**Pneumatic swivel linear cylinder**

**Who needs it**
- Builders of small assembly and test machines. They push a gripper out, turn it and pull it back.
- Their machines run two shifts and are often reset for new products.

**Targets**
- Bore 16 mm, to share the piston seals that customers stock. Stroke 40 mm, swing 270 degrees.
- Both ends of the swing can be set separately, without opening the drive.
- At 6 bar: at least 90 N out, 60 N back and 1.1 N m.
- Payload 1 kg at 500 mm/s. In swing, 4 kg cm² at 1,080 degrees/s. The unit stops these loads itself.
- Rotary play at the tool: 0.2 degrees at most.
- Life: 10 million cycles.
- Mass: 1 kg at most.
- Room: 65 x 65 mm across and 420 mm long, travel included.
- At the back, at least 25 mm of a part that follows both motions must stand clear in every position, for the customer's own position flag.

**Surroundings**
- Indoors, with workshop dust. Filtered air at 2.5 to 8 bar.

**Must fit**
- Machine plate: four M5 screws on a 26 mm square, round a 23 mm spigot.
- Tool: 8 mm spigot, 18 mm long, with an M4 internal thread and a 2 x 2 x 14 mm key.
- Air: M5 fittings with 8 mm sealing faces.
- Stroke sensing: the usual switches for type 8 cylinder slots.

**Cost and making**
- Upper-middle price. Long service counts for more than the last saving.
- 1,500 a year.
- The maker is a pneumatics workshop. The volume pays for small tools but not for large dies, and one fitter builds each unit at a bench.

**Design reasoning**

**One rod, two motions**

The bore fixes the thrust, less whatever the rod takes from it. The harder demands are the swing within 65 mm, and the two blows at the ends of travel. On the stroke, 1 kg and about 0.14 kg of rod and piston at 500 mm/s carry close to 0.15 J. In the swing, 4 kg cm² at 18.8 rad/s carries 0.07 J. At 8 bar the air keeps pushing during both blows.

I could put a rotary drive on the rod's end, but its hoses would then flex with every stroke for 10 million cycles. Turning the whole cylinder has the same fault. So the housings stand still and one rod makes both motions: the cylinder is in front, the rotary drive is behind it on the same axis, and all four air ports are fixed.

For the rotary drive I first consider a rack and pinion. The pinion must surround an 8 mm rod, so its pitch radius is at least about 7 mm. Then 270 degrees needs 33 mm of rack travel, and the rack and its travel take 66 mm across before I add pistons. That is already too wide. A single vane turns 270 degrees directly. With a 42 mm chamber, 15 mm wide, and an 18 mm hub, 6 bar gives 0.6 x 15 x (21² - 9²) / 2 = 1.62 N m. I allow 22% for friction, which leaves 1.26 N m. A 36 mm chamber would give only 0.85 N m.

The rod runs right through. Its front is 10 mm across, and its tail is a 5.5 mm square with blunt corners, on which a position flag cannot slip round. The tail leaves 171 mm² of piston for the outward stroke, or 102 N at 6 bar. The return has 123 mm² and gives 74 N.

**Turning a rod that slides**

The tail could take the torque in a plain square hole. With 0.04 mm of clearance, though, its blunted flats rock about 0.5 degrees each way. I use a bought ball spline nut instead, 15 x 25 mm, with four preloaded rows of balls on an 8 mm thick length of the rod. It is keyed into a hollow shaft that also carries the vane. The rod is 100Cr6, hardened to 60 HRC and ground, because the balls run directly on it.

A bronze sleeve guides the front of the rod. Its middle is 108 mm from the nut's, so 1 kg at the tip of the extended rod loads it with only about 20 N. The sleeve sits in its own 6801 ball bearing and turns with the rod. The reason is the end position: there the piston presses on a polyurethane ring with 102 N. If that ring stood still, friction of 0.4 at 6.25 mm radius would take 0.26 N m and leave 1.0, below the target. So the front ring rides on the sleeve and the rear one on the shaft.

The shaft runs in a 6802 bearing in front and a 6801 behind. Air in the rear chamber pushes it backward with (314 - 30) mm² x 0.8 = 227 N. The 6802 takes that, and the rear bearing floats on its journal.

**Two blows**

The damping rings are 12 mm long. In the worst case on the outward stroke, 137 N of thrust follows the load through about 2.4 mm. That makes 0.15 + 0.33 = 0.48 J, and a peak near 400 N. It passes through the sleeve's bearing, whose static rating is 1,040 N. That is radial, though: the usual axial limit for so thin a series is a quarter, 260 N. The rear ring's blow is about as hard and goes through the shaft into the 6802, which is little stronger. Both places need a stronger bearing or a softer stop.

The swing stops outside the air chamber, so the vane never strikes the divider. A lever on the shaft meets two stops that clamp anywhere on a circular T-slot. Each has a 2.5 mm polyurethane pad on an M3 adjusting screw. At 8 bar the air holds 1.68 N m / 19.4 mm = 87 N on the pad. If the pad gives 1 mm, it absorbs 0.07 + 0.087 J, with a peak of about 315 N. That is 6.1 N m at the lever. The vane supplies 1.7 of it, and the remaining 4.4 or so goes through the ball nut, which is rated at 5.5.

I design lever and clamp for 365 N. One M4 screw at 4.2 kN holds 630 N at a friction of 0.15. The lever is 7075-T6. Where its arm is 4.8 mm wide, the nominal stress is about 98 MPa. An 8 mm blend keeps the local peak near 134 MPa by my estimate, against a fatigue limit of about 160.

**Getting air in, and keeping it there**

The rear pair of ports opens straight into the vane chamber, one on each side of the divider. The front pair, in the intermediate plate, feeds the cylinder through slanting drillings shut by pressed balls. A long duct in the barrel reaches the front chamber and a short one the rear. The barrel's cross drillings are 2.43 mm across, so at 500 mm/s the air moves at about 18 m/s. The 2 mm vane ports see about 16 m/s at full swing speed.

Vane and divider are glass-filled polyamide with polyurethane lips moulded on. The double lips lean toward the air on either side and fold by 0.3 mm. A cup seal, held by a gland nut on the shaft's end, slides on the square tail and turns with it. A wiper guards the front.

**What 1,500 a year pays for**

Barrel and front cover are sawn from extruded 6063-T6 profiles, which bring the slots with them. Plate, vane housings and track ring are turned from 6061-T6 bar. The small plastic pieces, the cap over the stops and the tail's guard justify moulds. The shaft is turned from 42CrMo4 and ground at its journals. Bearings, ball nut, piston seals, wear ring, magnets, O-rings and standard screws are bought. There is no wiring on board: a ring magnet in the piston works switches in the barrel's three slots.

The fitter screws the plate to the barrel, then builds the motor on its shaft: ball nut, rear damping ring, front bearing, front housing, vane, divider, rear housing, rear bearing, track, lever and stops. The motor slides into the barrel, and four M3 screws reach it from the front, past the barrel's sides. The rod goes in from the front with its piston already crimped on. Tail seal and gland nut follow from behind, then sleeve and front cover. The cap and the tail's guard go on last. Piston seals are changed by the same route backwards. The wiper can be levered out from outside. To reset the swing, one props any hanging load and vents the air, cylinder included, takes off the tail's guard and any flag, then pulls off the cap by hand.

**Against the brief**

Bore, stroke and swing are met: 16 mm, 40 mm and 270 degrees, with each end set separately. Of the thrust, 102 N out and 74 N back, I estimate that seal drag takes 6 to 7 N. The 95 N and 67 N left meet both targets by calculation, but the drag is still to be measured. Torque is met by calculation at 1.26 N m. Air at 16 to 18 m/s in the drillings doesn't prove the speeds, so they and both loads' stops are to be tested. So is starting at 2.5 bar, where the vane makes 0.68 N m and the seals may take 0.22.

Play is to be tested. The ball nut should add about 0.05 degrees, but the lever's teeth have 0.04 mm of clearance and rely on the gland nut to clamp them. If it slips, they alone allow about 0.5 degrees, so its grip against 7.1 N m, from a 365 N blow, must be worked out first. Life is to be tested too, once both bearings can take the stroke's blows. The other margins are narrow: the lever as above, the ball nut at 5.4 of its 5.5 N m if a blow reaches 365 N, and the vane's root at an estimated 25 MPa against about 30. The ball nut's maker must say whether 5.5 N m holds for repeated blows, and the pads, squeezed by 40% each time, may have to be thicker.

Mass is met at an estimated 0.92 kg, of which the tail's guard takes 0.04. Room is met before the customer's air fittings, with 59 x 59 mm across and 385 mm with travel. The fittings will stand out of the 65 mm square; whether they may is still to be asked of the buyer. The tail stands 30 mm clear of the cap when the rod is fully out, so the flag has its length, and inside the guard it may sweep a circle of 50 mm. Machine plate, tool and air interfaces are met, with a 26 mm square, 23 and 8 mm spigots and M5 ports. The slots fit the switches, but the field there, an estimated 3.8 mT where they want 2.8, is to be tested. Dust sealing is to be tested, above all at the tail, which has a seal but no wiper. Price is not costed.

I accept one limit: a load of more inertia must be throttled to the same energy.

There is no brake, so a hanging load would drop when the air is vented. Two bought check valves therefore come in the box, each with a hand vent for servicing. The instructions put one in each stroke line, close to the unit, and pilot it from the other line. How far the load still sinks, and the speed through the valves, are to be tested.

The tail moves 40 mm behind the unit, where hands can reach it. A fixed guard therefore encloses tail and flag. It is a clear polycarbonate cup with a 1.5 mm wall, held on the rear housing by two M2.5 screws, and it leaves 10 mm behind the tail when the rod is fully in. The customer's sensor sits in a hole drilled to its size, so that its body fills the hole.

design.py (build123d, millimetres) builds the pieces and their assembly, and ends with product, the parts list, where each made piece names the folder of its shop programs. Its other words: bodies: what moves as one, the first standing still; joins: how the copies of a body hold; joints: a tree, each at 0 in the pose drawn; stops: copies that meet at the end of a range; order: each copy with the way it comes from, and how far; show: about six seconds of the product at work; stands: false if it is held, hung or bolted down; mounted: what a wall, door or bench holds; yearly: how many are made in a year; spec: the ratings, loads, sizes and flows of such a product; drives: what moves each axis; tools: tool points with their payload. Part 1 of 2:

FILE: design.py
"""Pneumatic swivel and linear unit: bore 16, stroke 40, swing 270 degrees, through rod, ball guide.

Each piece is built along its own z, which points to the rear, with y up. A station is a distance
behind the front cover's face. Turned outlines are rows of (diameter, z) or (diameter, z, chamfer).
"""
import math

from build123d import *


# Ratings
BORE = 16
STROKE = 40
SWING = 270
RATED_BAR, TOP_BAR = 6, 8
VANE_EFFICIENCY = 0.78  # allows 0.36 N m at 6 bar; greased, the vane's and divider's lips drag 0.17 and the other seals 0.12
# The end cushions take 0.15 J on the stroke (1 kg at 500 mm/s) and 0.07 J on the swivel (4 kg cm2, a compact 1 kg, at 1080 degrees/s).
# A load of more inertia is throttled to that energy.

# Lengths of the housing, and the stations that follow from them
BOSS_L, COVER_L, BARREL_L, PLATE_L, FRONT_L, REAR_L, CAP_L = 15, 21, 119, 11, 12, 13, 26
PLATE_AT = COVER_L + BARREL_L
FRONT_AT = PLATE_AT + PLATE_L
REAR_AT = FRONT_AT + FRONT_L
CAP_AT = REAR_AT + REAR_L
EDGE = 0.3  # broken edges and lead-ins
PLAY = 0.04  # off the shaft of a sliding fit
TIGHT = 0.02  # on the shaft of a press fit
SEAT = 0.01  # interference of a ball bearing's tight seat
FLOAT = 0.1  # end play of a trapped ring, so that the faces round it meet first
DRAFT, FINE_DRAFT = 1, 0.6  # degrees, on moulded pieces

# Standard parts
PITCHES = {2.5: 0.45, 3: 0.5, 4: 0.7, 5: 0.8, 12: 1}  # metric coarse; M12 is fine
HEADS = {2.5: (4.5, 2), 3: (5.5, 2.5), 4: (7, 3)}  # ISO 4762: head diameter, key
SMALL_BEARING = (12, 21, 5)  # 6801
LARGE_BEARING = (15, 24, 5)  # 6802
BEARING_W = SMALL_BEARING[2]
CIRCLIP_T, CIRCLIP_SLOT = 1, 1.1  # DIN 471 and 472
CIRCLIP_GROOVES = {12: 11.5, 15: 15.7}
BARREL_PLUG, PLATE_PLUG, PLUG_TIGHT = 2.5, 3, 0.07  # balls that swage their seats and shut the cross drillings
DOWEL_D, DOWEL_HOLE_DEPTH = 2.5, 3.8
UNREAMED, DOWEL_SLIP = 0.6, 0.1  # at the bottom of a dowel hole; over size in the piece that lifts off, which its pilot centres

# Section of barrel and cover; a groove is rows of (width, depth)
SIDE, CORNER, SCREW_PITCH, SECTION_R = 38, 4.5, 26, 0.3
CHANNEL = [(16, 3.5), (12, 7)]
CHANNEL_GROOVE = (3, 7.8)
SLOT_MOUTH, SLOT_LIP, SLOT_W, SLOT_DEPTH = 5.3, 1.5, 6.5, 4.6  # T-slot for type 8 cylinder switches
COVER_SLOT_DEPTH = 0.8
CORNERS = [(x * SCREW_PITCH / 2, y * SCREW_PITCH / 2) for x, y in ((1, 1), (-1, 1), (-1, -1), (1, -1))]

# Air ways
PORT, PORT_DEPTH, PORT_CORE_DEPTH, PORT_FACE, PORT_SUNK = 5, 4, 5.3, 8, 0.4  # M5 port and sealing face for a push-in fitting
DUCT_D, DUCT_X, DUCT_Y = 3, 13.2, 5.5  # long duct at +x, short duct at -x
DUCT_RING = (3, 1)  # O-ring
DUCT_RECESS, DUCT_RECESS_DEPTH = 5.1, 0.75
CROSS_FRONT, CROSS_REAR = 6, BARREL_L - 5  # cross drillings in the barrel
SHORT_DUCT_L = 7
RELIEVED_BORE = 17  # round the front cross drilling, so that the piston's lips go in clear of it

# Front cover
NOSE_D, BOSS_D, BOSS_STEP = 22, 23, 7.5
WIPER_D, WIPER_LIP, WIPER_GROOVE, WIPER_L = 17, 1.2, 18, 7.2
NOTCH_D, NOTCH_R, NOTCH_DEPTH = 2.5, 8.7, 2  # to lever the wiper out
COVER_BORE, COVER_ROOM, COVER_ROOM_AT, FRONT_BEARING_AT = 10.6, 19.4, 3.5, 8
SPIGOT_D = SMALL_BEARING[1]
SPIGOT_L = COVER_L - FRONT_BEARING_AT - BEARING_W - FLOAT
SPIGOT_RING, SPIGOT_RING_AT = (18.5, 1.5), -3.6  # O-ring
SPIGOT_GROOVE, RING_SLOT = 18.6, 2
CATCH_Y, CATCH_H, CATCH_DEPTH, CATCH_L, CATCH_R = 12.3, 1.5, 0.6, 6, 5  # undercuts for the insert's barbs
PEG_D, PEG_L, PEG_AT = 2.4, 1.1, 2.2

# Cover screw, with the female M5 that mounts the unit
MOUNT, MOUNT_DEPTH, MOUNT_KEY, MOUNT_KEY_DEPTH = 5, 11, 5, 3
MOUNT_HEAD, MOUNT_HEAD_L, MOUNT_SHANK, MOUNT_SINK, MOUNT_SUNK = 8.4, 16, 14, 9, 0.3  # lengths

# Blue insert
INSERT_GAP, INSERT_WALL, INSERT_TOP, BARB, BARB_L = 0.1, 1.1, 1.5, 0.45, 5  # walls and barbs
SLIT_H, SLIT_L = 1, 16  # frees a spring beam under each barb

# Piston rod
TIP_AT, TIP_D, TIP_L, ROD_D, ROD_L = -81, 8, 18, 10, 333
TIP_THREAD, TIP_THREAD_DEPTH, TIP_CENTRE = 4, 8, 4.5  # M4 for the tool, its depth
TIP_KEY, TIP_KEY_AT, TIP_KEY_SUNK = (2, 14), 9.5, 1.2  # DIN 6885
ROD_LEAD_IN, CHROME_T = (9.5, 1), 0.01  # a shallow cone for the wiper, which leaves the tool its shoulder
SPLINE_D, TRACKS, TRACK_BALL, TRACK_R = 8, 4, 1.5, 4.15  # ball raceways
TRACK_ARC, TRACK_CONTACT = 0.8, 45  # each is a gothic arch: two arcs that hug the ball and touch it at this angle
TRACK_RELIEF = 0.2  # under the ball: a milled 90 degree vee frees the wheel's edge
TAIL, TAIL_D, TAIL_LEAD_IN = 5.5, 7, (5, 1.5)

# Piston, in two like halves, and its damping rings
PISTON_AT, PISTON_L, PISTON_D = 63, 18, 15.6
PISTON_SEAL, PISTON_GROOVE_AT, PISTON_GROOVE_W = (11, 2.4), 4.8, 2.65
PISTON_RING = (8, 1)  # O-ring in the vee between the halves, which seals both on the rod
MAGNET = (11, 13.7, 5)  # sintered; 3.8 mT in the slots, where type 8 switches want 2.8
WEAR_RING, WEAR_RING_D = (13.8, 7), 15.8  # sleeve and ball nut guide the rod; this ring only catches the piston if the rod bends
SKIRT_D, SKIRT_L, CRIMP_D, CRIMP_L, SEAT_LEAD_IN = 9.8, 3, 7.3, 1.6, (7.7, 0.6)
# A ring is thick enough to stay straight under the rated blow with the full thrust of 8 bar behind it
DAMPER_D, DAMPER_BORE, DAMPER_L, DAMPER_FOOT, DAMPER_TRAVEL = 14.6, 10.4, 12, 15, 3
DAMPER_SPIGOT, DAMPER_SPIGOT_L, DAMPER_NOTCH = 12.6, 2.1, (2, 0.5)
DAMPER_NECK = (11.8, 1.5)  # the ring's bead snaps in behind the spigot's end
DAMPER_OUTSIDE = [(DAMPER_FOOT, 0), (DAMPER_FOOT - 0.1, DAMPER_SPIGOT_L), (DAMPER_D + 0.1, DAMPER_SPIGOT_L + 1.2), (DAMPER_D - 0.1, DAMPER_L, 0.2)]
DAMPER_INSIDE = [(DAMPER_NECK[0] - 0.2, 0), (DAMPER_NECK[0] - 0.2, DAMPER_NECK[1] - 0.15), (DAMPER_SPIGOT, DAMPER_NECK[1] - 0.15),
                 (DAMPER_SPIGOT, DAMPER_SPIGOT_L), (DAMPER_BORE + 0.1, DAMPER_SPIGOT_L), (DAMPER_BORE - 0.1, DAMPER_L)]
FRONT_STOP_AT = PISTON_AT - PISTON_L / 2 - STROKE / 2
REAR_STOP_AT = FRONT_STOP_AT + PISTON_L + STROKE

# Guide sleeve
SLEEVE_AT, SLEEVE_D = 5.5, 14.4
SLEEVE_COLLAR = (15.8, 2)  # backs the whole foot of the damping ring
SLEEVE_L = FRONT_STOP_AT - DAMPER_L - SLEEVE_AT

# Drum
DRUM_D = 56
CYLINDER_PORTS, CYLINDER_PORT_AT = 26, 5.5  # degrees from the top; z in the plate
MOTOR_PORTS, MOTOR_PORT_AT, MOTOR_PORT_D = 19, 5, 2
FEED_FROM, FEED_AT = 112, 4.5  # the plate's slanting cross drillings: degrees from the top, and z
PLATE_SCREW, PLATE_SCREW_L, PLATE_SCREW_R, PLATE_SINK = 3, 12, 24, (6.3, 3.6)
BARREL_SCREW, BARREL_SCREW_L, BARREL_SINK = 4, 16, (7.5, 4.5)
DRUM_SCREW, DRUM_SCREW_L, DRUM_SCREW_R, DRUM_SINK = 2.5, 16, 24.8, (4.9, 3)
CLOCK_DOWEL_L = 6
PLATE_DOWEL = (DUCT_X, -DUCT_Y)  # clocks the plate
PLATE_BORE, BARREL_PILOT_L = 22, 2.5  # the barrel's pilot centres the plate, and with it the motor's bearing
CENTRING_BORE, CENTRING_BORE_AT, LARGE_BEARING_AT, LARGE_SHOULDER = 20, 103, 148, 20.4

# Vane motor
CHAMBER_D, CHAMBER_W, CHAMBER_R, HUB_D = 42, 15, 2.5, 18  # CHAMBER_R: its corners; those of the seals lead them in
CHAMBER_MOUTH = (42.4, 1.5)  # lead-in of each half, shallower than the lips reach
JOINT_D, JOINT_L, JOINT_RING, JOINT_MOUTH = 44, 2.5, (44, 1), (45.6, 1.4)
CORE_W, CORE_R, CORE_CORNER, BLADE_T = 12.2, 19.4, 1.1, 4.5
BLADE_ROOT_R = 2.4  # the blade blends into the hub, where the air bends it to and fro
# A lip leans toward the air that it holds, and folds by SQUEEZE: 0.1 N/mm on the wall, 0.6 with 6 bar behind it
SQUEEZE, LIP_X, LIP_H, LIP_GAP, SEAL_W, SEAL_T = 0.3, 2.6, 1, 1.6, 3.4, 2.1  # LIP_X: its edge, from the middle
LIP = [(LIP_GAP / 2, LIP_H), (LIP_X, 0), (LIP_X + 0.3, 0.55), (SEAL_W / 2, LIP_H + 0.2), (SEAL_W / 2, SEAL_T)]  # across, and depth under its edge
HUB_RING, HUB_BEAD, HUB_SQUEEZE = (14.8, 17.8), (0.25, 0.5), 0.15  # the bead's crest and height: 0.9 N/mm on the floor, 1.4 at 6 bar
WEDGE_ANGLE, WEDGE_NOSE, WEDGE_PINS, WEDGE_PIN_D, WEDGE_PIN_L, WEDGE_PIN_SUNK = 28, 10, (13.8, 17), 2, 20, 2.5
WEDGE_BORE, WEDGE_PIN_SLIP = WEDGE_PIN_D + 0.1, 0.02
FLUTE_D, VANE_TEETH = 10, (14, 12.4, 8)  # tip and root diameters, and number

# Hollow shaft with its centring part
SEAT_FLANGE, SEAT_PILOT_L, SEAT_BORE = (17, 1.5), 3, 10.2
SHAFT_AT, SHAFT_END = REAR_STOP_AT + DAMPER_L + SEAT_FLANGE[1], 194.7
CENTRING_D, LAND_D, LAND, NECK_D = 18.4, 19.8, (136, 141), 17.5
ROTARY_RING, ROTARY_GROOVE, ROTARY_AT = (17, 1.5), 17.35, 138.1
NUT_D, NUT_L, NUT_AT, NUT_KEY, NUT_KEY_R = 15, 25, 110, (3, 10), 6
NUT_KEY_OVER = 0.01  # the nut's own key is ground over size, so that it fills the keyway
SHAFT_BORE, TAIL_BORE = 8.4, 7.4
SPLINE_END = NUT_AT + NUT_L + STROKE / 2
REAR_JOURNAL = SMALL_BEARING[0] - SEAT  # g5: the rear bearing floats, and comes off with its housing
LEVER_TEETH = (REAR_JOURNAL, 10.4, 4)

# The gland nut holds the lever on, and presses the tail seal on the shaft's end
GLAND_THREAD, GLAND_AF, GLAND_L, GLAND_DEPTH, GLAND_TAPPED, GLAND_RELIEF = 12, 15, 7.3, 6.4, 4.7, (10.7, 1.5)
TAIL_SEAL_D, TAIL_SEAL_L, TAIL_SEAL_BACK, TAIL_SEAL_WALL = 10.9, 3.1, 1.1, 0.8
TAIL_LIP_L, TAIL_LIP_T, TAIL_SQUEEZE = 1.3, (0.35, 0.55), 0.2  # thickness at edge and root; it drags 1 to 2 N

# Stop track, lever and stops
TRACK_L, RING_D, RING_PILOT, LIP_T = 7, 52, (43, 0.6), 3
STOP_R, STOP_SLOT, BOSS_NECK = 17, 5.8, 25
TRACK_AT = CAP_AT + TRACK_L
RING_SCREW, RING_SCREW_L, RING_SCREW_R, RING_SINK = 2.5, 8, 23.6, (5, 3.6)
RING_SCREWS = (30, 150, 270)
LEVER_AT, LEVER_L, LEVER_HUB, LEVER_W, LEVER_R = TRACK_AT + 0.5, 7.5, 17, 4.6, 22.8
LEVER_ROOT_R = 8  # the arm blends into the hub, where the stops bend it to and fro
GLAND_AT = LEVER_AT + LEVER_L
LEVER_MAGNET = (3, 2)
STOP_SCREW, STOP_SCREW_L, STOP_SCREW_R, STOP_SCREW_Z, STOP_NUT_T = 3, 9.5, 19.4, 4.3, 1.5
STOP_SCREW_HEAD, STOP_SCREW_KEY = (4.8, 1.1), (1.5, 2)  # the head backs the buffer; hexagon socket in the other end
STOP_SCREW_RELIEF = (2.3, 1.5)
CLAMP_SCREW, CLAMP_SCREW_L, CLAMP_OFF = 4, 16, 9  # CLAMP_OFF: from the lever's middle at the end of its swing
CLAMP_ALONG, CLAMP_ANGLE = math.sqrt(STOP_R**2 - CLAMP_OFF**2), math.degrees(math.asin(CLAMP_OFF / STOP_R))
STOP_H, STOP_TONGUE, STOP_FACE, STOP_BACK, TONGUE_W = 10, 1.5, -1.7, 2.9, STOP_SLOT - 0.1
STOP_OUTLINE = [(-6, -1.4), (-4, -4.2), (-0.1, -4.2), (2.4, STOP_FACE), (8, STOP_FACE), (8, STOP_BACK), (-1.7, STOP_BACK)]  # stands on both lips
TRACK_NUT_W, TRACK_NUT_T, TRACK_NUT_R, TRACK_NUT_ENDS = 8.6, 3, 0.8, (-20, 12)  # ends: degrees from its screw
BUFFER_D, BUFFER_L, BUFFER_PAD, BUFFER_MOUTH = 6, 4.1, 2.5, 3.9  # the rated blow at 8 bar: 1 mm, 320 N, and 4.5 N m on the ball nut

# Cap
CAP_D, CAP_WALL, CAP_END, CAP_R = 55.4, 1.4, 1.5, 1
RIB_W, RIB_H = 6, 1
GRIPS, GRIP_AT, GRIP_PITCH, GRIP_W, GRIP_DEPTH = 5, 1.5, 1.2, 0.6, 0.3  # grooves across the rib, for the thumb
CAP_HOLE, CAP_COLLAR = 9, (12, 1.5)
WINDOW_R, WINDOW_W, WINDOW_ANGLE = 14.5, 4.5, 250  # shows the lever
# The cap is drawn as moulded. It is conditioned before it goes on, and its beads then catch by 0.3 or more.
BEAD_D, BEAD_AT, BEAD_GROOVE, BEADS, BEAD_W = 51, 1.8, (51, 2), 3, 5  # their backs slope at 45 degrees, so the cap pulls off by hand
PRY_H = 0.8  # notch under the lowest bead, to lever the cap off
CAP_KEY, CAP_KEY_R = 1.4, 25

# Guard over the tail and the user's flag; clear, so that the cap's window still shows the lever
GUARD_LAP, GUARD_WALL, GUARD_ROOM = 8, 1.5, 10  # LAP: on the drum; ROOM: behind the tail when the rod is fully in
GUARD_AT, GUARD_D = CAP_AT - GUARD_LAP, DRUM_D + PLAY + 2 * GUARD_WALL
GUARD_L = TIP_AT + ROD_L + STROKE / 2 + GUARD_ROOM + GUARD_WALL - GUARD_AT
GUARD_NOTCH = (6, 33)  # length and width; clears the fittings in the rear ports
GUARD_SCREW, GUARD_SCREW_L, GUARD_SINK = 2.5, 6, (5, 0.2)
GUARD_SCREWS, GUARD_SCREW_AT = 120, 3  # degrees from the top; from the drum's rear end
GUARD_SEAT = GUARD_D / 2 - GUARD_SINK[1]
GUARD_TAPPED = GUARD_SCREW_L - (GUARD_SEAT - DRUM_D / 2) + 0.8


def broken(rows):
    """An outline with its chamfers cut: rows of (diameter, z)."""
    out = []
    for k, (d, z, *size) in enumerate(rows):
        for near in (rows[k - 1], rows[(k + 1) % len(rows)]) if size else ():
            share = size[0] / math.hypot((near[0] - d) / 2, near[1] - z)
            out.append((d + (near[0] - d) * share, z + (near[1] - z) * share))
        if not size:
            out.append((d, z))
    return out


def section(outside, inside=()):
    """Half section of a turned piece; both outlines run from front to rear."""
    with BuildSketch(Plane.XZ) as half:
        Polygon(*[(d / 2, z) for d, z in broken([*outside, *inside[::-1]])], align=None)
    return half.sketch


def bore_section(rows):
    """Half section of what a stepped bore takes out, with the chamfers at its mouths."""
    rows = broken([(DRUM_D, rows[0][1]), *rows, (DRUM_D, rows[-1][1])])[1:-1]
    return section(rows, [(0, rows[0][1]), (0, rows[-1][1])])


def band(inner, outer, z0, z1):
    """Half section of a plain ring or groove."""
    return section([(outer, z0), (outer, z1)], [(inner, z0), (inner, z1)])


def circle_of(radius, angles):
    return [(radius * math.cos(math.radians(a)), radius * math.sin(math.radians(a))) for a in angles]


def facing(spots, z, way):
    """Places on a face that looks to the rear (way 1) or to the front (way -1)."""
    return [Location(Plane((x, y, z), z_dir=(0, 0, way))) for x, y in spots]


def radial(from_top, z, radius):
    """A place on the drum, looking outward."""
    x, y = circle_of(1, [90 - from_top])[0]
    return Location(Plane((x * radius, y * radius, z), z_dir=(x, y, 0)))


def core_of(size):
    return size - PITCHES[size]


def tapped_hole(size, depth):
    Hole(size / 2, depth)
    Hole(core_of(size) / 2, depth + 2 * PITCHES[size])


def sunk_hole(size, sink, depth):
    """Close clearance hole, ISO 273, under a counterbore."""
    Hole((size + 0.2) / 2, depth)
    Hole(sink[0] / 2, sink[1])


def port_hole():
    Hole(PORT_FACE / 2, PORT_SUNK)
    Hole(PORT / 2, PORT_SUNK + PORT_DEPTH)
    Hole(core_of(PORT) / 2, PORT_SUNK + PORT_CORE_DEPTH)


def octagon():
    with BuildSketch() as outline:
        Rectangle(SIDE, SIDE)
        chamfer(outline.vertices(), CORNER)
    return outline.sketch


def grooves(barrel):
    """The top channel and the three slots: deep in the barrel, shallow in the cover."""
    with BuildSketch() as cuts:
        with Locations((0, SIDE / 2)):
            for width, depth in CHANNEL + [CHANNEL_GROOVE] * barrel:
                RectangleRounded(width, 2 * depth, SECTION_R)
        with PolarLocations(SIDE / 2, 3, 180, 270):
            RectangleRounded(2 * (SLOT_DEPTH - SLOT_LIP if barrel else COVER_SLOT_DEPTH), SLOT_MOUTH, SECTION_R)
        if barrel:
            with PolarLocations(SIDE / 2 - (SLOT_LIP + SLOT_DEPTH) / 2, 3, 180, 270):
                RectangleRounded(SLOT_DEPTH - SLOT_LIP, SLOT_W, 2 * SECTION_R)
    return cuts.sketch


def flutes(root, count, play=0):
    """The hollows between the shaft's rounded teeth."""
    with BuildSketch() as hollows:
        with PolarLocations((root + FLUTE_D) / 2, count, 180 / count):
            Circle((FLUTE_D - play) / 2)
    return hollows.sketch


def toothed_bore(tip, root, count, play=PLAY):
    with BuildSketch() as bore:
        Circle((tip + play) / 2)
        add(flutes(root, count, play), mode=Mode.SUBTRACT)
    return bore.sketch


def sector(inner, outer, angle):
    """Part of a ring, about +y."""
    with BuildSketch() as part:
        Polygon((0, 0), *circle_of(2 * outer, (90 - angle / 2, 90 + angle / 2)), align=None)
        Circle(outer, mode=Mode.INTERSECT)
        Circle(inner, mode=Mode.SUBTRACT)
    return part.sketch


# ---- Cylinder

COVER_BOSS = [(NOSE_D, -BOSS_L, 0.5), (NOSE_D, -BOSS_STEP), (BOSS_D, -BOSS_STEP, 0.2), (BOSS_D, 0)]
COVER_MOUTH = [(WIPER_D, -BOSS_L, EDGE), (WIPER_D, WIPER_L - BOSS_L), (COVER_BORE, WIPER_L - BOSS_L, EDGE)]
COVER_SEAT = [(COVER_BORE, COVER_ROOM_AT, EDGE), (COVER_ROOM, COVER_ROOM_AT), (COVER_ROOM, FRONT_BEARING_AT),
              (SPIGOT_D, FRONT_BEARING_AT), (SPIGOT_D, COVER_L - 1), (SPIGOT_D + 0.7, COVER_L)]
COVER_SINK = (MOUNT_SINK, MOUNT_HEAD_L + MOUNT_SUNK)
CHANNEL_FLOOR = SIDE / 2 - CHANNEL[1][1]


def make_front_cover():
    with BuildPart() as cover:
        extrude(octagon(), COVER_L)
        chamfer(cover.edges().filter_by(Plane.XY), EDGE)
        extrude(grooves(False), COVER_L, dir=(0, 0, 1), mode=Mode.SUBTRACT)
        revolve(section(COVER_BOSS, [(0, -BOSS_L), (0, 0)]))
        revolve(bore_section(COVER_MOUTH + COVER_SEAT), mode=Mode.SUBTRACT)
        revolve(band(COVER_BORE + 1, WIPER_GROOVE, WIPER_LIP - BOSS_L, WIPER_L - BOSS_L), mode=Mode.SUBTRACT)
        with Locations(*facing([(0, -NOTCH_R)], -BOSS_L, -1)):
            Hole(NOTCH_D / 2, NOTCH_DEPTH)
        with Locations(*facing(CORNERS, 0, -1)):
            sunk_hole(MOUNT, COVER_SINK, COVER_L)
            CounterSinkHole(MOUNT_SINK / 2, MOUNT_SINK / 2 + 0.2, 1, 90)
        with Locations((DUCT_X, DUCT_Y, COVER_L)):
            Hole(DUCT_RECESS / 2, DUCT_RECESS_DEPTH)  # its O-ring ends the long duct
        with BuildSketch(Plane((0, CATCH_Y, COVER_L / 2), x_dir=(1, 0, 0), z_dir=(0, 1, 0))):
            RectangleRounded(CHANNEL[1][0] + 2 * CATCH_DEPTH, CATCH_L + 2 * CATCH_R, CATCH_R)
        extrude(amount=CATCH_H, mode=Mode.SUBTRACT)
        with Locations(Plane((0, CHANNEL_FLOOR, PEG_AT), z_dir=(0, 1, 0))):
            Hole((PEG_D + 0.1) / 2, PEG_L + 0.2)
    return cover.part


MOUNT_THREAD = MOUNT_SHANK - 2 * PITCHES[MOUNT]
MOUNT_OUTSIDE = [(MOUNT, -MOUNT_SHANK, 0.6), (MOUNT, 0), (MOUNT_HEAD, 0, 0.2), (MOUNT_HEAD, MOUNT_HEAD_L, 0.4)]


def make_cover_screw():
    with BuildPart() as screw:
        revolve(section(MOUNT_OUTSIDE, [(0, -MOUNT_SHANK), (0, MOUNT_HEAD_L)]))
        with Locations((0, 0, MOUNT_HEAD_L)):
            tapped_hole(MOUNT, MOUNT_DEPTH)
        with BuildSketch(Plane.XY.offset(MOUNT_HEAD_L)):
            RegularPolygon(MOUNT_KEY / 2 + PLAY, 6, major_radius=False)
        extrude(amount=-MOUNT_KEY_DEPTH, mode=Mode.SUBTRACT)
    return screw.part


INSERT_SHOULDER = SIDE / 2 - CHANNEL[0][1] + INSERT_GAP
INSERT_W, INSERT_NECK, INSERT_L = (size - 2 * INSERT_GAP for size in (CHANNEL[0][0], CHANNEL[1][0], COVER_L))


def level(y):
    """A level plane through the middle of the insert, looking up."""
    return Plane((0, y, COVER_L / 2), x_dir=(1, 0, 0), z_dir=(0, 1, 0))


def insert_room():
    with BuildPart() as room:  # hollow underneath
        with BuildSketch(level(CHANNEL_FLOOR)):
            RectangleRounded(INSERT_NECK - 2 * INSERT_WALL, INSERT_L - 2 * INSERT_TOP, 0.8)
        extrude(amount=SIDE / 2 - INSERT_TOP - CHANNEL_FLOOR, taper=DRAFT)
        fillet(room.faces().sort_by(Axis.Y)[-1].edges(), 0.5)
    return room.part


def make_blue_insert():
    with BuildPart() as insert:
        with BuildSketch(level(INSERT_SHOULDER)):
            Rectangle(INSERT_W, INSERT_L)
        extrude(amount=SIDE / 2 - INSERT_SHOULDER, taper=DRAFT)
        chamfer(insert.faces().sort_by(Axis.Y)[-1].edges(), EDGE)
        with BuildSketch(level(INSERT_SHOULDER)):
            Rectangle(INSERT_NECK, INSERT_L)
        extrude(amount=CHANNEL_FLOOR - INSERT_SHOULDER, taper=DRAFT)
        add(insert_room(), mode=Mode.SUBTRACT)
        with BuildSketch(level(SIDE / 2 - 1)):
            with Locations((0, COVER_L / 2 - PEG_AT)):
                Circle(PEG_D / 2 + 0.1)
        extrude(amount=CHANNEL_FLOOR - PEG_L - SIDE / 2 + 1, taper=DRAFT)
        with BuildSketch(level(INSERT_SHOULDER)):
            with GridLocations(INSERT_NECK, 0, 2, 1):
                Rectangle(2 * (INSERT_WALL + 0.4), SLIT_L)
        extrude(amount=-SLIT_H, mode=Mode.SUBTRACT)
        root, tip, top = INSERT_NECK / 2 - 0.2, CHANNEL[1][0] / 2 + BARB, CATCH_Y + CATCH_H - 0.15
        with BuildSketch(Plane.XY.offset(COVER_L / 2)):
            Polygon((root, CHANNEL_FLOOR + 0.1), (tip, top - 0.3), (tip, top), (root, top), align=None)
            mirror(about=Plane.YZ)
        extrude(amount=BARB_L / 2, both=True)
    return insert.part


BARREL_SPIGOT = [(SPIGOT_D - PLAY, -SPIGOT_L, EDGE), (SPIGOT_D - PLAY, 0)]
BARREL_END = BARREL_L + BARREL_PILOT_L
BARREL_PILOT = [(PLATE_BORE - PLAY, BARREL_L), (PLATE_BORE - PLAY, BARREL_END, EDGE)]
BARREL_MOUTH = [(18.5, -SPIGOT_L), (18.5, 0.6 - SPIGOT_L), (RELIEVED_BORE, 0.6 - SPIGOT_L, 0.2), (RELIEVED_BORE, CROSS_FRONT + 2), (BORE, CROSS_FRONT + 4)]
BARREL_REAR = [(BORE, CENTRING_BORE_AT - COVER_L - 1), (CENTRING_BORE, CENTRING_BORE_AT - COVER_L),
               (CENTRING_BORE, BARREL_END - 0.7), (CENTRING_BORE + 0.6, BARREL_END)]
MOUNT_TAPPED = MOUNT_SHANK - (COVER_L - COVER_SINK[1]) + 1.7
BARREL_TAPPED = BARREL_SCREW_L - (PLATE_L - BARREL_SINK[1]) + 1.5
BARREL_CROSS = [Location(Plane((way * SIDE / 2, DUCT_Y, z), z_dir=(way, 0, 0))) for way, z in ((1, CROSS_FRONT), (-1, CROSS_REAR))]
CROSS_DEPTH = 15


def make_barrel():
    with BuildPart() as barrel:
        extrude(octagon(), BARREL_L)
        chamfer(barrel.edges().filter_by(Plane.XY), EDGE)
        extrude(grooves(True), BARREL_L, dir=(0, 0, 1), mode=Mode.SUBTRACT)
        revolve(section(BARREL_SPIGOT, [(0, -SPIGOT_L), (0, 0)]))
        revolve(section(BARREL_PILOT, [(0, BARREL_L), (0, BARREL_END)]))
        revolve(band(SPIGOT_GROOVE, SPIGOT_D, SPIGOT_RING_AT - RING_SLOT / 2, SPIGOT_RING_AT + RING_SLOT / 2), mode=Mode.SUBTRACT)
        revolve(bore_section(BARREL_MOUTH + BARREL_REAR), mode=Mode.SUBTRACT)
        with Locations(*facing(CORNERS, 0, -1)):
            Hole(core_of(BARREL_SCREW) / 2, BARREL_L)
            tapped_hole(MOUNT, MOUNT_TAPPED)
        with Locations(*facing(CORNERS, BARREL_L, 1)):
            Hole(BARREL_SCREW / 2, BARREL_TAPPED)
        with Locations((*PLATE_DOWEL, BARREL_L)):
            Hole(DOWEL_D / 2, DOWEL_HOLE_DEPTH)
        with Locations((DUCT_X, DUCT_Y, BARREL_L)):
            Hole(DUCT_D / 2, BARREL_L)
        with Locations((-DUCT_X, DUCT_Y, BARREL_L)):
            Hole(DUCT_D / 2, SHORT_DUCT_L)
        with Locations(*BARREL_CROSS):
            Hole((BARREL_PLUG - PLUG_TIGHT) / 2, CROSS_DEPTH)
    return barrel.part


SLEEVE_SHOULDER = FRONT_BEARING_AT + BEARING_W - SLEEVE_AT
SLEEVE_CLIP = FRONT_BEARING_AT - SLEEVE_AT
SLEEVE_OUTSIDE = [(SMALL_BEARING[0] + SEAT, 0, EDGE), (SMALL_BEARING[0] + SEAT, SLEEVE_SHOULDER), (SLEEVE_D, SLEEVE_SHOULDER, 0.2),
                  (SLEEVE_D, SLEEVE_L - SLEEVE_COLLAR[1]), (SLEEVE_COLLAR[0], SLEEVE_L - SLEEVE_COLLAR[1], 0.2),
                  (SLEEVE_COLLAR[0], SLEEVE_L, 0.2), (DAMPER_SPIGOT, SLEEVE_L), (DAMPER_SPIGOT, SLEEVE_L + DAMPER_SPIGOT_L, 0.2)]
SLEEVE_INSIDE = [(ROD_D, 0, EDGE), (ROD_D, SLEEVE_L + DAMPER_SPIGOT_L, EDGE)]


def make_guide_sleeve():
    with BuildPart() as sleeve:
        revolve(section(SLEEVE_OUTSIDE, SLEEVE_INSIDE))
        revolve(band(CIRCLIP_GROOVES[12], SLEEVE_D, SLEEVE_CLIP - CIRCLIP_SLOT, SLEEVE_CLIP), mode=Mode.SUBTRACT)
        revolve(band(DAMPER_NECK[0], BORE, SLEEVE_L, SLEEVE_L + DAMPER_NECK[1]), mode=Mode.SUBTRACT)
    return sleeve.part


def make_damping_ring():
    with BuildPart() as ring:
        revolve(section(DAMPER_OUTSIDE, DAMPER_INSIDE))
        with BuildSketch(Plane.XY.offset(DAMPER_L)):  # notches let the air under the piston
            with PolarLocations(DAMPER_D / 2, 4):
                Rectangle(DAMPER_D / 2, DAMPER_NOTCH[0])
        extrude(amount=-DAMPER_NOTCH[1], mode=Mode.SUBTRACT)
    return ring.part


# ---- Rod and piston

ROD_SHOULDER = PISTON_AT - PISTON_L / 2 - SKIRT_L - TIP_AT
ROD_SPLINE = ROD_SHOULDER + PISTON_L + 2 * SKIRT_L
ROD_TAIL = SPLINE_END - TIP_AT
ROD_TRACKS = ROD_SPLINE + 3
TIP_KEYWAY = (TIP_KEY[0] - TIGHT, TIP_KEY[1])  # P9
ROD_CRIMPS = (ROD_SHOULDER, ROD_SPLINE - CRIMP_L)
ROD_RUN = ROD_D - PLAY - 2 * CHROME_T
ROD_TIP = [(TIP_D - PLAY / 2, 0, 0.5), (TIP_D - PLAY / 2, TIP_L), (ROD_LEAD_IN[0], TIP_L), (ROD_RUN, TIP_L + ROD_LEAD_IN[1])]
ROD_SEAT = [(SPLINE_D + TIGHT, ROD_SHOULDER), (SPLINE_D + TIGHT, ROD_CRIMPS[1] - SEAT_LEAD_IN[1]), (SEAT_LEAD_IN[0], ROD_CRIMPS[1])]
ROD_REAR = [(ROD_RUN, ROD_SHOULDER, 0.2), *ROD_SEAT, (SPLINE_D - PLAY, ROD_SPLINE - 0.5), (SPLINE_D - PLAY, ROD_TAIL - 0.5),
            (TAIL_D, ROD_TAIL), (TAIL_D, ROD_L - TAIL_LEAD_IN[1]), (TAIL_LEAD_IN[0], ROD_L)]
ARC_OUT, ARC_ASIDE = circle_of(TRACK_ARC - TRACK_BALL / 2, [TRACK_CONTACT])[0]  # an arc's centre, from the ball's
TRACK_APEX = TRACK_R - TRACK_BALL / 2 - TRACK_RELIEF


def make_piston_rod():
    with BuildPart() as rod:
        revolve(section(ROD_TIP + ROD_REAR, [(0, 0), (0, ROD_L)]))
        for z in ROD_CRIMPS:
            revolve(band(CRIMP_D, SPLINE_D + 1, z, z + CRIMP_L), mode=Mode.SUBTRACT)
        with BuildSketch(Plane.XY.offset(ROD_TAIL)):
            Circle(ROD_D)
            Rectangle(TAIL, TAIL, mode=Mode.SUBTRACT)
        extrude(amount=ROD_L - ROD_TAIL, mode=Mode.SUBTRACT)
        with BuildSketch(mode=Mode.PRIVATE) as arch:
            with Locations((ARC_OUT, ARC_ASIDE)):
                Circle(TRACK_ARC)
            with Locations((ARC_OUT, -ARC_ASIDE)):
                Circle(TRACK_ARC, mode=Mode.INTERSECT)
            with Locations((TRACK_APEX - TRACK_R, 0)):
                Rectangle(TRACK_ARC, TRACK_ARC, rotation=-45, align=Align.MIN)
        with BuildSketch(Plane.XY.offset(ROD_TRACKS)):
            with PolarLocations(TRACK_R, TRACKS):
                add(arch.sketch)
        extrude(amount=ROD_TAIL - ROD_TRACKS, mode=Mode.SUBTRACT)
        with BuildSketch(Plane((0, TIP_KEY_SUNK - TIP_D / 2, TIP_KEY_AT), x_dir=(0, 0, 1), z_dir=(0, -1, 0))):
            SlotOverall(TIP_KEYWAY[1], TIP_KEYWAY[0])
        extrude(amount=TIP_KEY[0], mode=Mode.SUBTRACT)
        with Locations(*facing([(0, 0)], 0, -1)):
            tapped_hole(TIP_THREAD, TIP_THREAD_DEPTH)
            CounterSinkHole(TIP_THREAD / 2, TIP_CENTRE / 2, 1, 60)
    return rod.part


PISTON_END = PISTON_L / 2 + SKIRT_L
PISTON_HUB = [(MAGNET[0] - 0.1, 0, 0.15), (MAGNET[0] - 0.1, MAGNET[2] / 2 + FLOAT), (WEAR_RING[0], MAGNET[2] / 2 + FLOAT, 0.2),
              (WEAR_RING[0], WEAR_RING[1] / 2 + FLOAT), (PISTON_D, WEAR_RING[1] / 2 + FLOAT, 0.2)]
PISTON_FACE = [(PISTON_D, PISTON_L / 2, EDGE), (SKIRT_D, PISTON_L / 2)]


def make_piston_half(crimped=True):
    """From the piston's middle outward; its skirt is crimped into a groove of the rod."""
    neck, sunk = PISTON_END - CRIMP_L, math.sqrt(SKIRT_D**2 - SPLINE_D**2 + CRIMP_D**2)
    outside = [(SKIRT_D, neck - 0.2), (sunk, neck + 0.2), (sunk, PISTON_END)] if crimped else [(SKIRT_D, PISTON_END)]
    inside = [(SPLINE_D, neck), (CRIMP_D, neck), (CRIMP_D, PISTON_END, EDGE)] if crimped else [(SPLINE_D, PISTON_END, EDGE)]
    with BuildPart() as half:
        revolve(section(PISTON_HUB + PISTON_FACE + outside, [(SPLINE_D, 0, PISTON_RING[1]), *inside]))
        revolve(band(PISTON_SEAL[0], BORE, PISTON_GROOVE_AT, PISTON_GROOVE_AT + PISTON_GROOVE_W), mode=Mode.SUBTRACT)
    return half.part


# ---- Drum

PLATE_SCREWS = circle_of(PLATE_SCREW_R, (0, 90, 180, 270))
DRUM_SCREWS = circle_of(DRUM_SCREW_R, (45, 135, 225, 315))
DUCTS = [(DUCT_X, DUCT_Y), (-DUCT_X, DUCT_Y)]
PLATE_OUTSIDE = [(DRUM_D, 0, EDGE), (DRUM_D, PLATE_L, EDGE)]
PLATE_SEAT = LARGE_BEARING_AT - PLATE_AT - FLOAT
PLATE_INSIDE = [(PLATE_BORE, 0, EDGE), (PLATE_BORE, PLATE_SEAT), (LARGE_BEARING[1], PLATE_SEAT), (LARGE_BEARING[1], PLATE_L, EDGE)]
FEED_DRILL, FEED_DEPTH, FEED_FACE, PILOT_D, PILOT_DEPTH, DUCT_DEPTH = 2.85, 29.9, (3.4, 1.5), 3, 15, 6


def feed(way):
    """Mouth of the cross drilling that joins a port to its duct, looking outward."""
    mouth = radial(way * FEED_FROM, FEED_AT, DRUM_D / 2).position
    return Location(Plane(mouth, z_dir=mouth - Vector(way * DUCT_X, DUCT_Y, FEED_AT)))


def make_intermediate_plate():
    with BuildPart() as plate:
        revolve(section(PLATE_OUTSIDE, PLATE_INSIDE))
        with Locations(*facing(PLATE_SCREWS, 0, -1)):
            sunk_hole(PLATE_SCREW, PLATE_SINK, PLATE_L)
        with Locations(*facing(CORNERS, PLATE_L, 1)):
            sunk_hole(BARREL_SCREW, BARREL_SINK, PLATE_L)
        with Locations(*facing(DUCTS, 0, -1)):
            Hole(DUCT_RECESS / 2, DUCT_RECESS_DEPTH)
            Hole(DUCT_D / 2, DUCT_DEPTH)
        with Locations(*facing([PLATE_DOWEL], 0, -1)):
            Hole((DOWEL_D + DOWEL_SLIP) / 2, DOWEL_HOLE_DEPTH)
        with Locations(*[radial(way * CYLINDER_PORTS, CYLINDER_PORT_AT, DRUM_D / 2) for way in (1, -1)]):
            port_hole()
            Hole(PILOT_D / 2, PILOT_DEPTH)
        with Locations(feed(1), feed(-1)):
            Hole(FEED_FACE[0] / 2, FEED_FACE[1])
            Hole((PLATE_PLUG - PLUG_TIGHT) / 2, FEED_DEPTH)
            with Locations((0, 0, -FEED_DEPTH)):
                Cone(0, FEED_DRILL / 2, 0.3 * FEED_DRILL, align=(Align.CENTER, Align.CENTER, Align.MAX), mode=Mode.SUBTRACT)
    return plate.part


FRONT_SEAT, FRONT_FLOOR, RELIEF = LARGE_BEARING_AT + BEARING_W - FRONT_AT, FRONT_L - CHAMBER_W / 2, 0.5
FRONT_OUTSIDE = [(DRUM_D, 0, EDGE), (DRUM_D, FRONT_L, EDGE)]
FRONT_BEARING_SIDE = [(LARGE_BEARING[1], 0, EDGE), (LARGE_BEARING[1], FRONT_SEAT), (LARGE_SHOULDER, FRONT_SEAT), (LARGE_SHOULDER, FRONT_SEAT + RELIEF),
                      (VANE_TEETH[0] + 0.4, FRONT_SEAT + RELIEF)]
FRONT_CHAMBER_SIDE = [(VANE_TEETH[0] + 0.4, FRONT_FLOOR), (CHAMBER_D, FRONT_FLOOR), (CHAMBER_D, FRONT_L - JOINT_L - CHAMBER_MOUTH[1]),
                      (CHAMBER_MOUTH[0], FRONT_L - JOINT_L), (JOINT_D, FRONT_L - JOINT_L),
                      (JOINT_D, FRONT_L - JOINT_MOUTH[1]), (JOINT_MOUTH[0], FRONT_L - JOINT_MOUTH[1]), (JOINT_MOUTH[0], FRONT_L, 0.15)]
PLATE_TAPPED = PLATE_SCREW_L - (PLATE_L - PLATE_SINK[1]) + 0.8
DRUM_TAPPED = DRUM_SCREW_L - (REAR_L - DRUM_SINK[1]) + 0.8
WEDGE_HOLES = [(0, r) for r in WEDGE_PINS]
FRONT_PIN_DEPTH = WEDGE_PIN_SUNK + UNREAMED
REAR_PIN_DEPTH = WEDGE_PIN_L - WEDGE_PIN_SUNK - CHAMBER_W + 0.8 + UNREAMED  # ISO 8734 pins may be 0.5 long


def chamber_corner(edges, z):
    return edges.filter_by(GeomType.CIRCLE).filter_by(lambda edge: abs(edge.radius - CHAMBER_D / 2) + abs(edge.arc_center.Z - z) < 0.01)


def make_front_housing():
    with BuildPart() as housing:
        revolve(section(FRONT_OUTSIDE, FRONT_BEARING_SIDE + FRONT_CHAMBER_SIDE))
        fillet(chamber_corner(housing.edges(), FRONT_FLOOR), CHAMBER_R)
        with Locations(*facing(PLATE_SCREWS, 0, -1)):
            tapped_hole(PLATE_SCREW, PLATE_TAPPED)
        with Locations(*facing(DRUM_SCREWS, FRONT_L, 1)):
            tapped_hole(DRUM_SCREW, DRUM_TAPPED)
        with Locations((0, DRUM_SCREW_R, FRONT_L)):
            Hole(DOWEL_D / 2, DOWEL_HOLE_DEPTH)
        with Locations(*facing(WEDGE_HOLES, FRONT_FLOOR, 1)):
            Hole(WEDGE_PIN_D / 2, FRONT_PIN_DEPTH)
    return housing.part


REAR_END = REAR_L + TRACK_L
# The screws close the joint on the spigot's end, in the chamber's wall; the flange stands FLOAT off
REAR_SPIGOT = [(JOINT_D - PLAY, -JOINT_L, 0.2), (JOINT_D - PLAY, FLOAT), (DRUM_D, FLOAT, EDGE)]
REAR_BOSS = [(DRUM_D, REAR_L, EDGE), (RING_PILOT[0] - PLAY, REAR_L), (RING_PILOT[0] - PLAY, REAR_L + RING_PILOT[1], 0.2),
             (2 * STOP_R - STOP_SLOT, REAR_L + RING_PILOT[1]), (2 * STOP_R - STOP_SLOT, REAR_END, EDGE)]
REAR_CHAMBER_SIDE = [(CHAMBER_MOUTH[0], -JOINT_L), (CHAMBER_D, CHAMBER_MOUTH[1] - JOINT_L), (CHAMBER_D, CHAMBER_W / 2), (SMALL_BEARING[0] + 0.4, CHAMBER_W / 2)]
REAR_BEARING_SIDE = [(SMALL_BEARING[0] + 0.4, REAR_END - BEARING_W - RELIEF), (18.5, REAR_END - BEARING_W - RELIEF), (18.5, REAR_END - BEARING_W),
                     (SMALL_BEARING[1] - SEAT, REAR_END - BEARING_W), (SMALL_BEARING[1] - SEAT, REAR_END, EDGE)]
RING_TAPPED = RING_SCREW_L - (TRACK_L - RING_SINK[1]) + 0.8


def make_rear_housing():
    with BuildPart() as housing:
        revolve(section(REAR_SPIGOT + REAR_BOSS, REAR_CHAMBER_SIDE + REAR_BEARING_SIDE))
        fillet(chamber_corner(housing.edges(), CHAMBER_W / 2), CHAMBER_R)
        revolve(band(BOSS_NECK, 2 * STOP_R, REAR_L + RING_PILOT[1], REAR_END - LIP_T), mode=Mode.SUBTRACT)  # inner half of the stop track
        with Locations(*facing(DRUM_SCREWS, REAR_L, 1)):
            sunk_hole(DRUM_SCREW, DRUM_SINK, REAR_L)
        with Locations(*facing(circle_of(RING_SCREW_R, RING_SCREWS), REAR_L, 1)):
            tapped_hole(RING_SCREW, RING_TAPPED)
        with Locations(*facing([(0, DRUM_SCREW_R)], FLOAT, -1)):
            Hole((DOWEL_D + DOWEL_SLIP) / 2, DOWEL_HOLE_DEPTH)
        with Locations(*facing(WEDGE_HOLES, CHAMBER_W / 2, -1)):
            Hole((WEDGE_PIN_D + WEDGE_PIN_SLIP) / 2, REAR_PIN_DEPTH)
        with Locations(*[radial(way * MOTOR_PORTS, MOTOR_PORT_AT, DRUM_D / 2) for way in (1, -1)]):
            port_hole()
            Hole(MOTOR_PORT_D / 2, (DRUM_D - CHAMBER_D) / 2 + 1)
        with Locations(*[radial(way * GUARD_SCREWS, REAR_L - GUARD_SCREW_AT, DRUM_D / 2) for way in (1, -1)]):
            tapped_hole(GUARD_SCREW, GUARD_TAPPED)
    return housing.part


def on_shaft(rows):
    """Rows by station, in the shaft's own z."""
    return [(d, station - SHAFT_AT, *size) for d, station, *size in rows]


VANE_FROM, VANE_TO = REAR_AT - CHAMBER_W / 2, REAR_AT + CHAMBER_W / 2 - 0.5
THREAD_AT = GLAND_AT - FLOAT
SHAFT_FRONT = on_shaft([(CENTRING_D, SHAFT_AT, 0.5), (CENTRING_D, LAND[0] - 0.6), (LAND_D, LAND[0])])
SHAFT_REAR = on_shaft([
    (LAND_D, LAND[1], EDGE), (NECK_D, LAND[1]), (NECK_D, LARGE_BEARING_AT, 0.2),
    (LARGE_BEARING[0] + SEAT, LARGE_BEARING_AT), (LARGE_BEARING[0] + SEAT, LARGE_BEARING_AT + BEARING_W + EDGE, EDGE),
    (VANE_TEETH[0], LARGE_BEARING_AT + BEARING_W + EDGE), (VANE_TEETH[0], VANE_TO, 0.5),
    (REAR_JOURNAL, VANE_TO), (REAR_JOURNAL, THREAD_AT - 0.5), (GLAND_THREAD, THREAD_AT), (GLAND_THREAD, SHAFT_END, 0.6)])
SHAFT_NUT_SEAT = on_shaft([(NUT_D, SHAFT_AT, EDGE), (NUT_D, NUT_AT + NUT_L), (SHAFT_BORE, NUT_AT + NUT_L, EDGE)])
SHAFT_STEP = SPLINE_END + STROKE / 2 + DAMPER_TRAVEL + 0.5
SHAFT_INSIDE = SHAFT_NUT_SEAT + on_shaft([(SHAFT_BORE, SHAFT_STEP), (TAIL_BORE, SHAFT_STEP + 0.2), (TAIL_BORE, SHAFT_END, EDGE)])
SHAFT_GROOVES = {  # diameter, z, width
    "rotary ring": (ROTARY_GROOVE, ROTARY_AT - RING_SLOT / 2 - SHAFT_AT, RING_SLOT),
    "thread relief": (GLAND_RELIEF[0], THREAD_AT - GLAND_RELIEF[1] - SHAFT_AT, GLAND_RELIEF[1]),
    "nut circlip": (CIRCLIP_GROOVES[15], NUT_AT - CIRCLIP_SLOT - SHAFT_AT, CIRCLIP_SLOT),
}
SHAFT_FLUTES = [(*VANE_TEETH[1:], VANE_FROM - SHAFT_AT), (*LEVER_TEETH[1:], LEVER_AT - SHAFT_AT)]  # root, number, z
NUT_KEY_AT = NUT_AT + NUT_L / 2
KEY_WINDOW = (NUT_KEY[0] - TIGHT, NUT_KEY[1])  # P9


def make_hollow_shaft():
    with BuildPart() as shaft:
        revolve(section(SHAFT_FRONT + SHAFT_REAR, SHAFT_INSIDE))
        for name, (d, z, width) in SHAFT_GROOVES.items():
            inner, outer = (TAIL, d) if name == "nut circlip" else (d, CENTRING_BORE + 1)
            revolve(band(inner, outer, z, z + width), mode=Mode.SUBTRACT)
        for root, count, z in SHAFT_FLUTES:
            with BuildSketch(Plane.XY.offset(z)):
                add(flutes(root, count))
            extrude(amount=SHAFT_END - SHAFT_AT, mode=Mode.SUBTRACT)
        with BuildSketch(Plane((0, 0, NUT_KEY_AT - SHAFT_AT), x_dir=(0, 0, 1), z_dir=(0, 1, 0))):
            SlotOverall(KEY_WINDOW[1], KEY_WINDOW[0])
        extrude(amount=CENTRING_D, mode=Mode.SUBTRACT)
    return shaft.part


SEAT_L = DAMPER_SPIGOT_L + SEAT_FLANGE[1] + SEAT_PILOT_L
SEAT_OUTSIDE = [(DAMPER_SPIGOT, 0, 0.2), (DAMPER_SPIGOT, DAMPER_SPIGOT_L), (SEAT_FLANGE[0], DAMPER_SPIGOT_L, EDGE),
                (SEAT_FLANGE[0], SEAT_L - SEAT_PILOT_L, 0.2), (NUT_D + 2 * TIGHT, SEAT_L - SEAT_PILOT_L), (NUT_D + 2 * TIGHT, SEAT_L, EDGE)]
SEAT_INSIDE = [(SEAT_BORE, 0, 0.2), (SEAT_BORE, SEAT_L, 0.2)]


def make_damper_seat():
    with BuildPart() as seat:
        revolve(section(SEAT_OUTSIDE, SEAT_INSIDE))
        revolve(band(DAMPER_NECK[0], BORE, DAMPER_SPIGOT_L - DAMPER_NECK[1], DAMPER_SPIGOT_L), mode=Mode.SUBTRACT)
    return seat.part


def tail_outline(off, z):
    """The section of the rod's tail at z, larger by off all round."""
    with BuildSketch(Plane.XY.offset(z)) as outline:
        Rectangle(TAIL + 2 * off, TAIL + 2 * off)
        Circle(TAIL_D / 2 + off, mode=Mode.INTERSECT)
    return outline.sketch


TAIL_LIP_ROOT = TAIL_SEAL_L - TAIL_SEAL_BACK
TAIL_LIP_AT = TAIL_LIP_ROOT - TAIL_LIP_L


def tail_hole():
    """Narrowest at the lip's edge; the seal's back runs clear."""
    with BuildPart() as hole:
        loft([tail_outline(-TAIL_SQUEEZE, TAIL_LIP_AT), tail_outline(0.1, TAIL_LIP_ROOT), tail_outline(0.15, TAIL_SEAL_L)], ruled=True)
    return hole.part


def make_tail_seal():
    """A cup, open to the air in front: its rim seals on the shaft's end, and its lip slides on the square tail, which clocks it."""
    rim = TAIL_SEAL_D - 2 * TAIL_SEAL_WALL
    with BuildPart() as seal:
        revolve(section([(TAIL_SEAL_D - 0.1, 0, 0.2), (TAIL_SEAL_D, TAIL_SEAL_L, EDGE)], [(rim, 0), (rim - 0.1, TAIL_LIP_ROOT), (0, TAIL_LIP_ROOT), (0, TAIL_SEAL_L)]))
        loft([tail_outline(TAIL_LIP_T[0] - TAIL_SQUEEZE, TAIL_LIP_AT), tail_outline(TAIL_LIP_T[1] + 0.1, TAIL_LIP_ROOT)], ruled=True)
        add(tail_hole(), mode=Mode.SUBTRACT)
    return seal.part


GLAND_CORNERS = GLAND_AF / math.cos(math.radians(30))
GLAND_OUTSIDE = [(GLAND_AF - 0.4, 0), (GLAND_CORNERS + 0.2, 0.8), (GLAND_CORNERS + 0.2, GLAND_L - 0.8), (GLAND_AF - 0.4, GLAND_L)]
GLAND_INSIDE = [(GLAND_THREAD, 0, 0.2), (GLAND_THREAD, GLAND_TAPPED), (core_of(GLAND_THREAD), GLAND_TAPPED), (core_of(GLAND_THREAD), GLAND_DEPTH),
                (TAIL_BORE, GLAND_DEPTH), (TAIL_BORE, GLAND_L, EDGE)]


def make_gland_nut():
    with BuildPart() as nut:
        with BuildSketch():
            RegularPolygon(GLAND_AF / 2, 6, major_radius=False)
        extrude(amount=GLAND_L)
        revolve(section(GLAND_OUTSIDE, GLAND_INSIDE), mode=Mode.INTERSECT)
    return nut.part

def blade(width, reach):
    """A strip from the axis along -y, that ends on an arc."""
    with BuildSketch() as strip:
        Rectangle(width, 2 * reach, align=(Align.CENTER, Align.MAX))
        Circle(reach, mode=Mode.INTERSECT)
    return strip.sketch


def outer_corners(edges):
    """Of a core: the two edges that lie in the chamber's corners."""
    return edges.filter_by(lambda edge: abs(edge.center().Z) > CORE_W / 2 - 0.01 and abs(edge.center().Y) > CORE_R - 0.5)


def make_vane(bored=True):
    with BuildPart() as vane:
        with BuildSketch() as outline:
            Circle(HUB_D / 2)
            add(blade(BLADE_T, CORE_R))
            fillet(outline.vertices().filter_by(lambda v: abs(abs(v.X) - BLADE_T / 2) < 0.01 and v.Y > -HUB_D / 2), BLADE_ROOT_R)
        extrude(amount=CORE_W / 2, taper=FINE_DRAFT)
        fillet(outer_corners(vane.edges()), CORE_CORNER)
        mirror(about=Plane.XY)
        if bored:
            flare = PLAY + CORE_W * math.tan(math.radians(FINE_DRAFT))
            loft([Pos(0, 0, way * CORE_W / 2) * toothed_bore(*VANE_TEETH, flare if way else PLAY) for way in (-1, 0, 1)], ruled=True, mode=Mode.SUBTRACT)
    return vane.part


LIP_HALF, LIP_REACH = CHAMBER_W / 2 + SQUEEZE, math.sqrt((CHAMBER_D / 2 + SQUEEZE) ** 2 - LIP_X**2)
LIP_SECTION = [*LIP, *[(-x, depth) for x, depth in LIP[::-1]]]


def lips(start):
    """The double lip along +y from start: out over one floor, across the chamber's wall, and back over the other."""
    with BuildPart() as run:
        with BuildLine(Plane.YZ):
            FilletPolyline((start, LIP_HALF), (LIP_REACH, LIP_HALF), (LIP_REACH, -LIP_HALF), (start, -LIP_HALF), radius=CHAMBER_R + SQUEEZE)
        with BuildSketch(Plane.XZ.offset(-start)):
            Polygon(*[(x, LIP_HALF - depth) for x, depth in LIP_SECTION], align=None)
        sweep()
    return run.part


def hub_end():
    """What lies within and beyond the ring on the hub's rear end, whose bead stands at its rim."""
    crest, rim = CHAMBER_W / 2 + HUB_SQUEEZE, HUB_RING[1] - 2 * HUB_BEAD[0]
    ring = [(HUB_RING[0], CORE_W / 2), (HUB_RING[0], crest - HUB_BEAD[1]), (rim - 2 * HUB_BEAD[1], crest - HUB_BEAD[1]), (rim, crest), (HUB_RING[1], crest)]
    with BuildPart() as end:
        revolve(section([*ring, (HUB_RING[1], DRUM_D)], [(0, CORE_W / 2), (0, DRUM_D)]))
    return end.part


def make_vane_seal():
    """A ring with one narrow bead on each end of the hub, and a double lip that runs round the blade."""
    with BuildPart() as seal:
        add(lips(HUB_RING[0] / 2), rotation=(0, 0, 180))
        Cylinder(HUB_RING[1] / 2, 2 * LIP_HALF)
        with Locations(Plane.XY, -Plane.XY):
            add(hub_end(), mode=Mode.SUBTRACT)
        add(make_vane(bored=False), mode=Mode.SUBTRACT)
    return seal.part


def wedge_bores(length):
    """The two dowel holes, from the divider's middle to the rear."""
    with BuildPart() as bores:
        with BuildSketch():
            with Locations(*WEDGE_HOLES):
                Circle(WEDGE_BORE / 2)
        extrude(amount=length, taper=-FINE_DRAFT)
    return bores.part


def make_divider(bored=True):
    with BuildPart() as wedge:
        with BuildSketch():
            add(sector(HUB_D / 2, CORE_R, WEDGE_ANGLE))
            Rectangle(HUB_D, 2 * WEDGE_NOSE, mode=Mode.SUBTRACT)
        extrude(amount=CORE_W / 2, both=True, taper=FINE_DRAFT)
        fillet(outer_corners(wedge.edges()), CORE_CORNER)
        if bored:
            add([wedge_bores(LIP_HALF), wedge_bores(LIP_HALF).mirror(Plane.XY)], mode=Mode.SUBTRACT)
    return wedge.part


def make_divider_seal():
    """The same double lip in a closed loop round the divider, mitred where the turning hub meets the floors."""
    nose = math.sqrt((HUB_D / 2 - SQUEEZE) ** 2 - LIP_X**2)
    with BuildPart(mode=Mode.PRIVATE) as across:
        with BuildSketch():
            Polygon(*[(x, nose + depth) for x, depth in LIP_SECTION], align=None)
        extrude(amount=LIP_HALF, both=True)
    with BuildPart(mode=Mode.PRIVATE) as mitre:
        with BuildSketch(Plane.YZ):
            Polygon((nose - 1, LIP_HALF + 1), (nose - 1, -LIP_HALF - 1), (nose + LIP_HALF, 0), align=None)
        extrude(amount=BLADE_T, both=True)
    with BuildPart() as seal:
        add(lips(nose))
        add(mitre.part, mode=Mode.SUBTRACT)
        add(across.part & mitre.part)
        add(make_divider(bored=False), mode=Mode.SUBTRACT)
        add([wedge_bores(LIP_HALF), wedge_bores(LIP_HALF).mirror(Plane.XY)], mode=Mode.SUBTRACT)
    return seal.part


# ---- Angle stops and cap

RING_OUTSIDE = [(RING_D, 0), (RING_D, TRACK_L - 1.5), (RING_D - 1, TRACK_L)]
RING_INSIDE = [(RING_PILOT[0], 0, 0.2), (RING_PILOT[0], TRACK_L - LIP_T), (2 * STOP_R + STOP_SLOT, TRACK_L - LIP_T, 0.2), (2 * STOP_R + STOP_SLOT, TRACK_L, EDGE)]
RING_NOTCH, RING_NOTCH_DEPTH = CAP_KEY + 0.6, LIP_T + 0.4


def make_track_ring():
    with BuildPart() as ring:
        revolve(section(RING_OUTSIDE, RING_INSIDE))
        revolve(band(BEAD_GROOVE[0], DRUM_D, BEAD_AT - BEAD_GROOVE[1] / 2, BEAD_AT + BEAD_GROOVE[1] / 2), mode=Mode.SUBTRACT)
        with Locations(*facing(circle_of(RING_SCREW_R, RING_SCREWS), TRACK_L, 1)):
            Hole((RING_SCREW + 0.2) / 2)
        with BuildSketch(Plane.XY.offset(TRACK_L)):  # pockets for the screw heads, open to the rim
            with PolarLocations(DRUM_D / 2, len(RING_SCREWS), RING_SCREWS[0]):
                SlotCenterToCenter(DRUM_D - 2 * RING_SCREW_R, RING_SINK[0])
        extrude(amount=-RING_SINK[1], mode=Mode.SUBTRACT)
        with BuildSketch(Plane.XY.offset(TRACK_L)):  # clocks the cap
            with Locations((0, DRUM_D / 2)):
                SlotCenterToCenter(DRUM_D - 2 * CAP_KEY_R, RING_NOTCH, rotation=90)
        extrude(amount=-RING_NOTCH_DEPTH, mode=Mode.SUBTRACT)
    return ring.part


def lever_outline():
    with BuildSketch() as outline:
        Circle(LEVER_HUB / 2)
        SlotCenterPoint((0, -LEVER_R / 2), (0, -LEVER_R), LEVER_W)
        fillet(outline.vertices().filter_by(lambda v: abs(abs(v.X) - LEVER_W / 2) < 0.01 and v.Y > -LEVER_HUB / 2), LEVER_ROOT_R)
    return outline.sketch
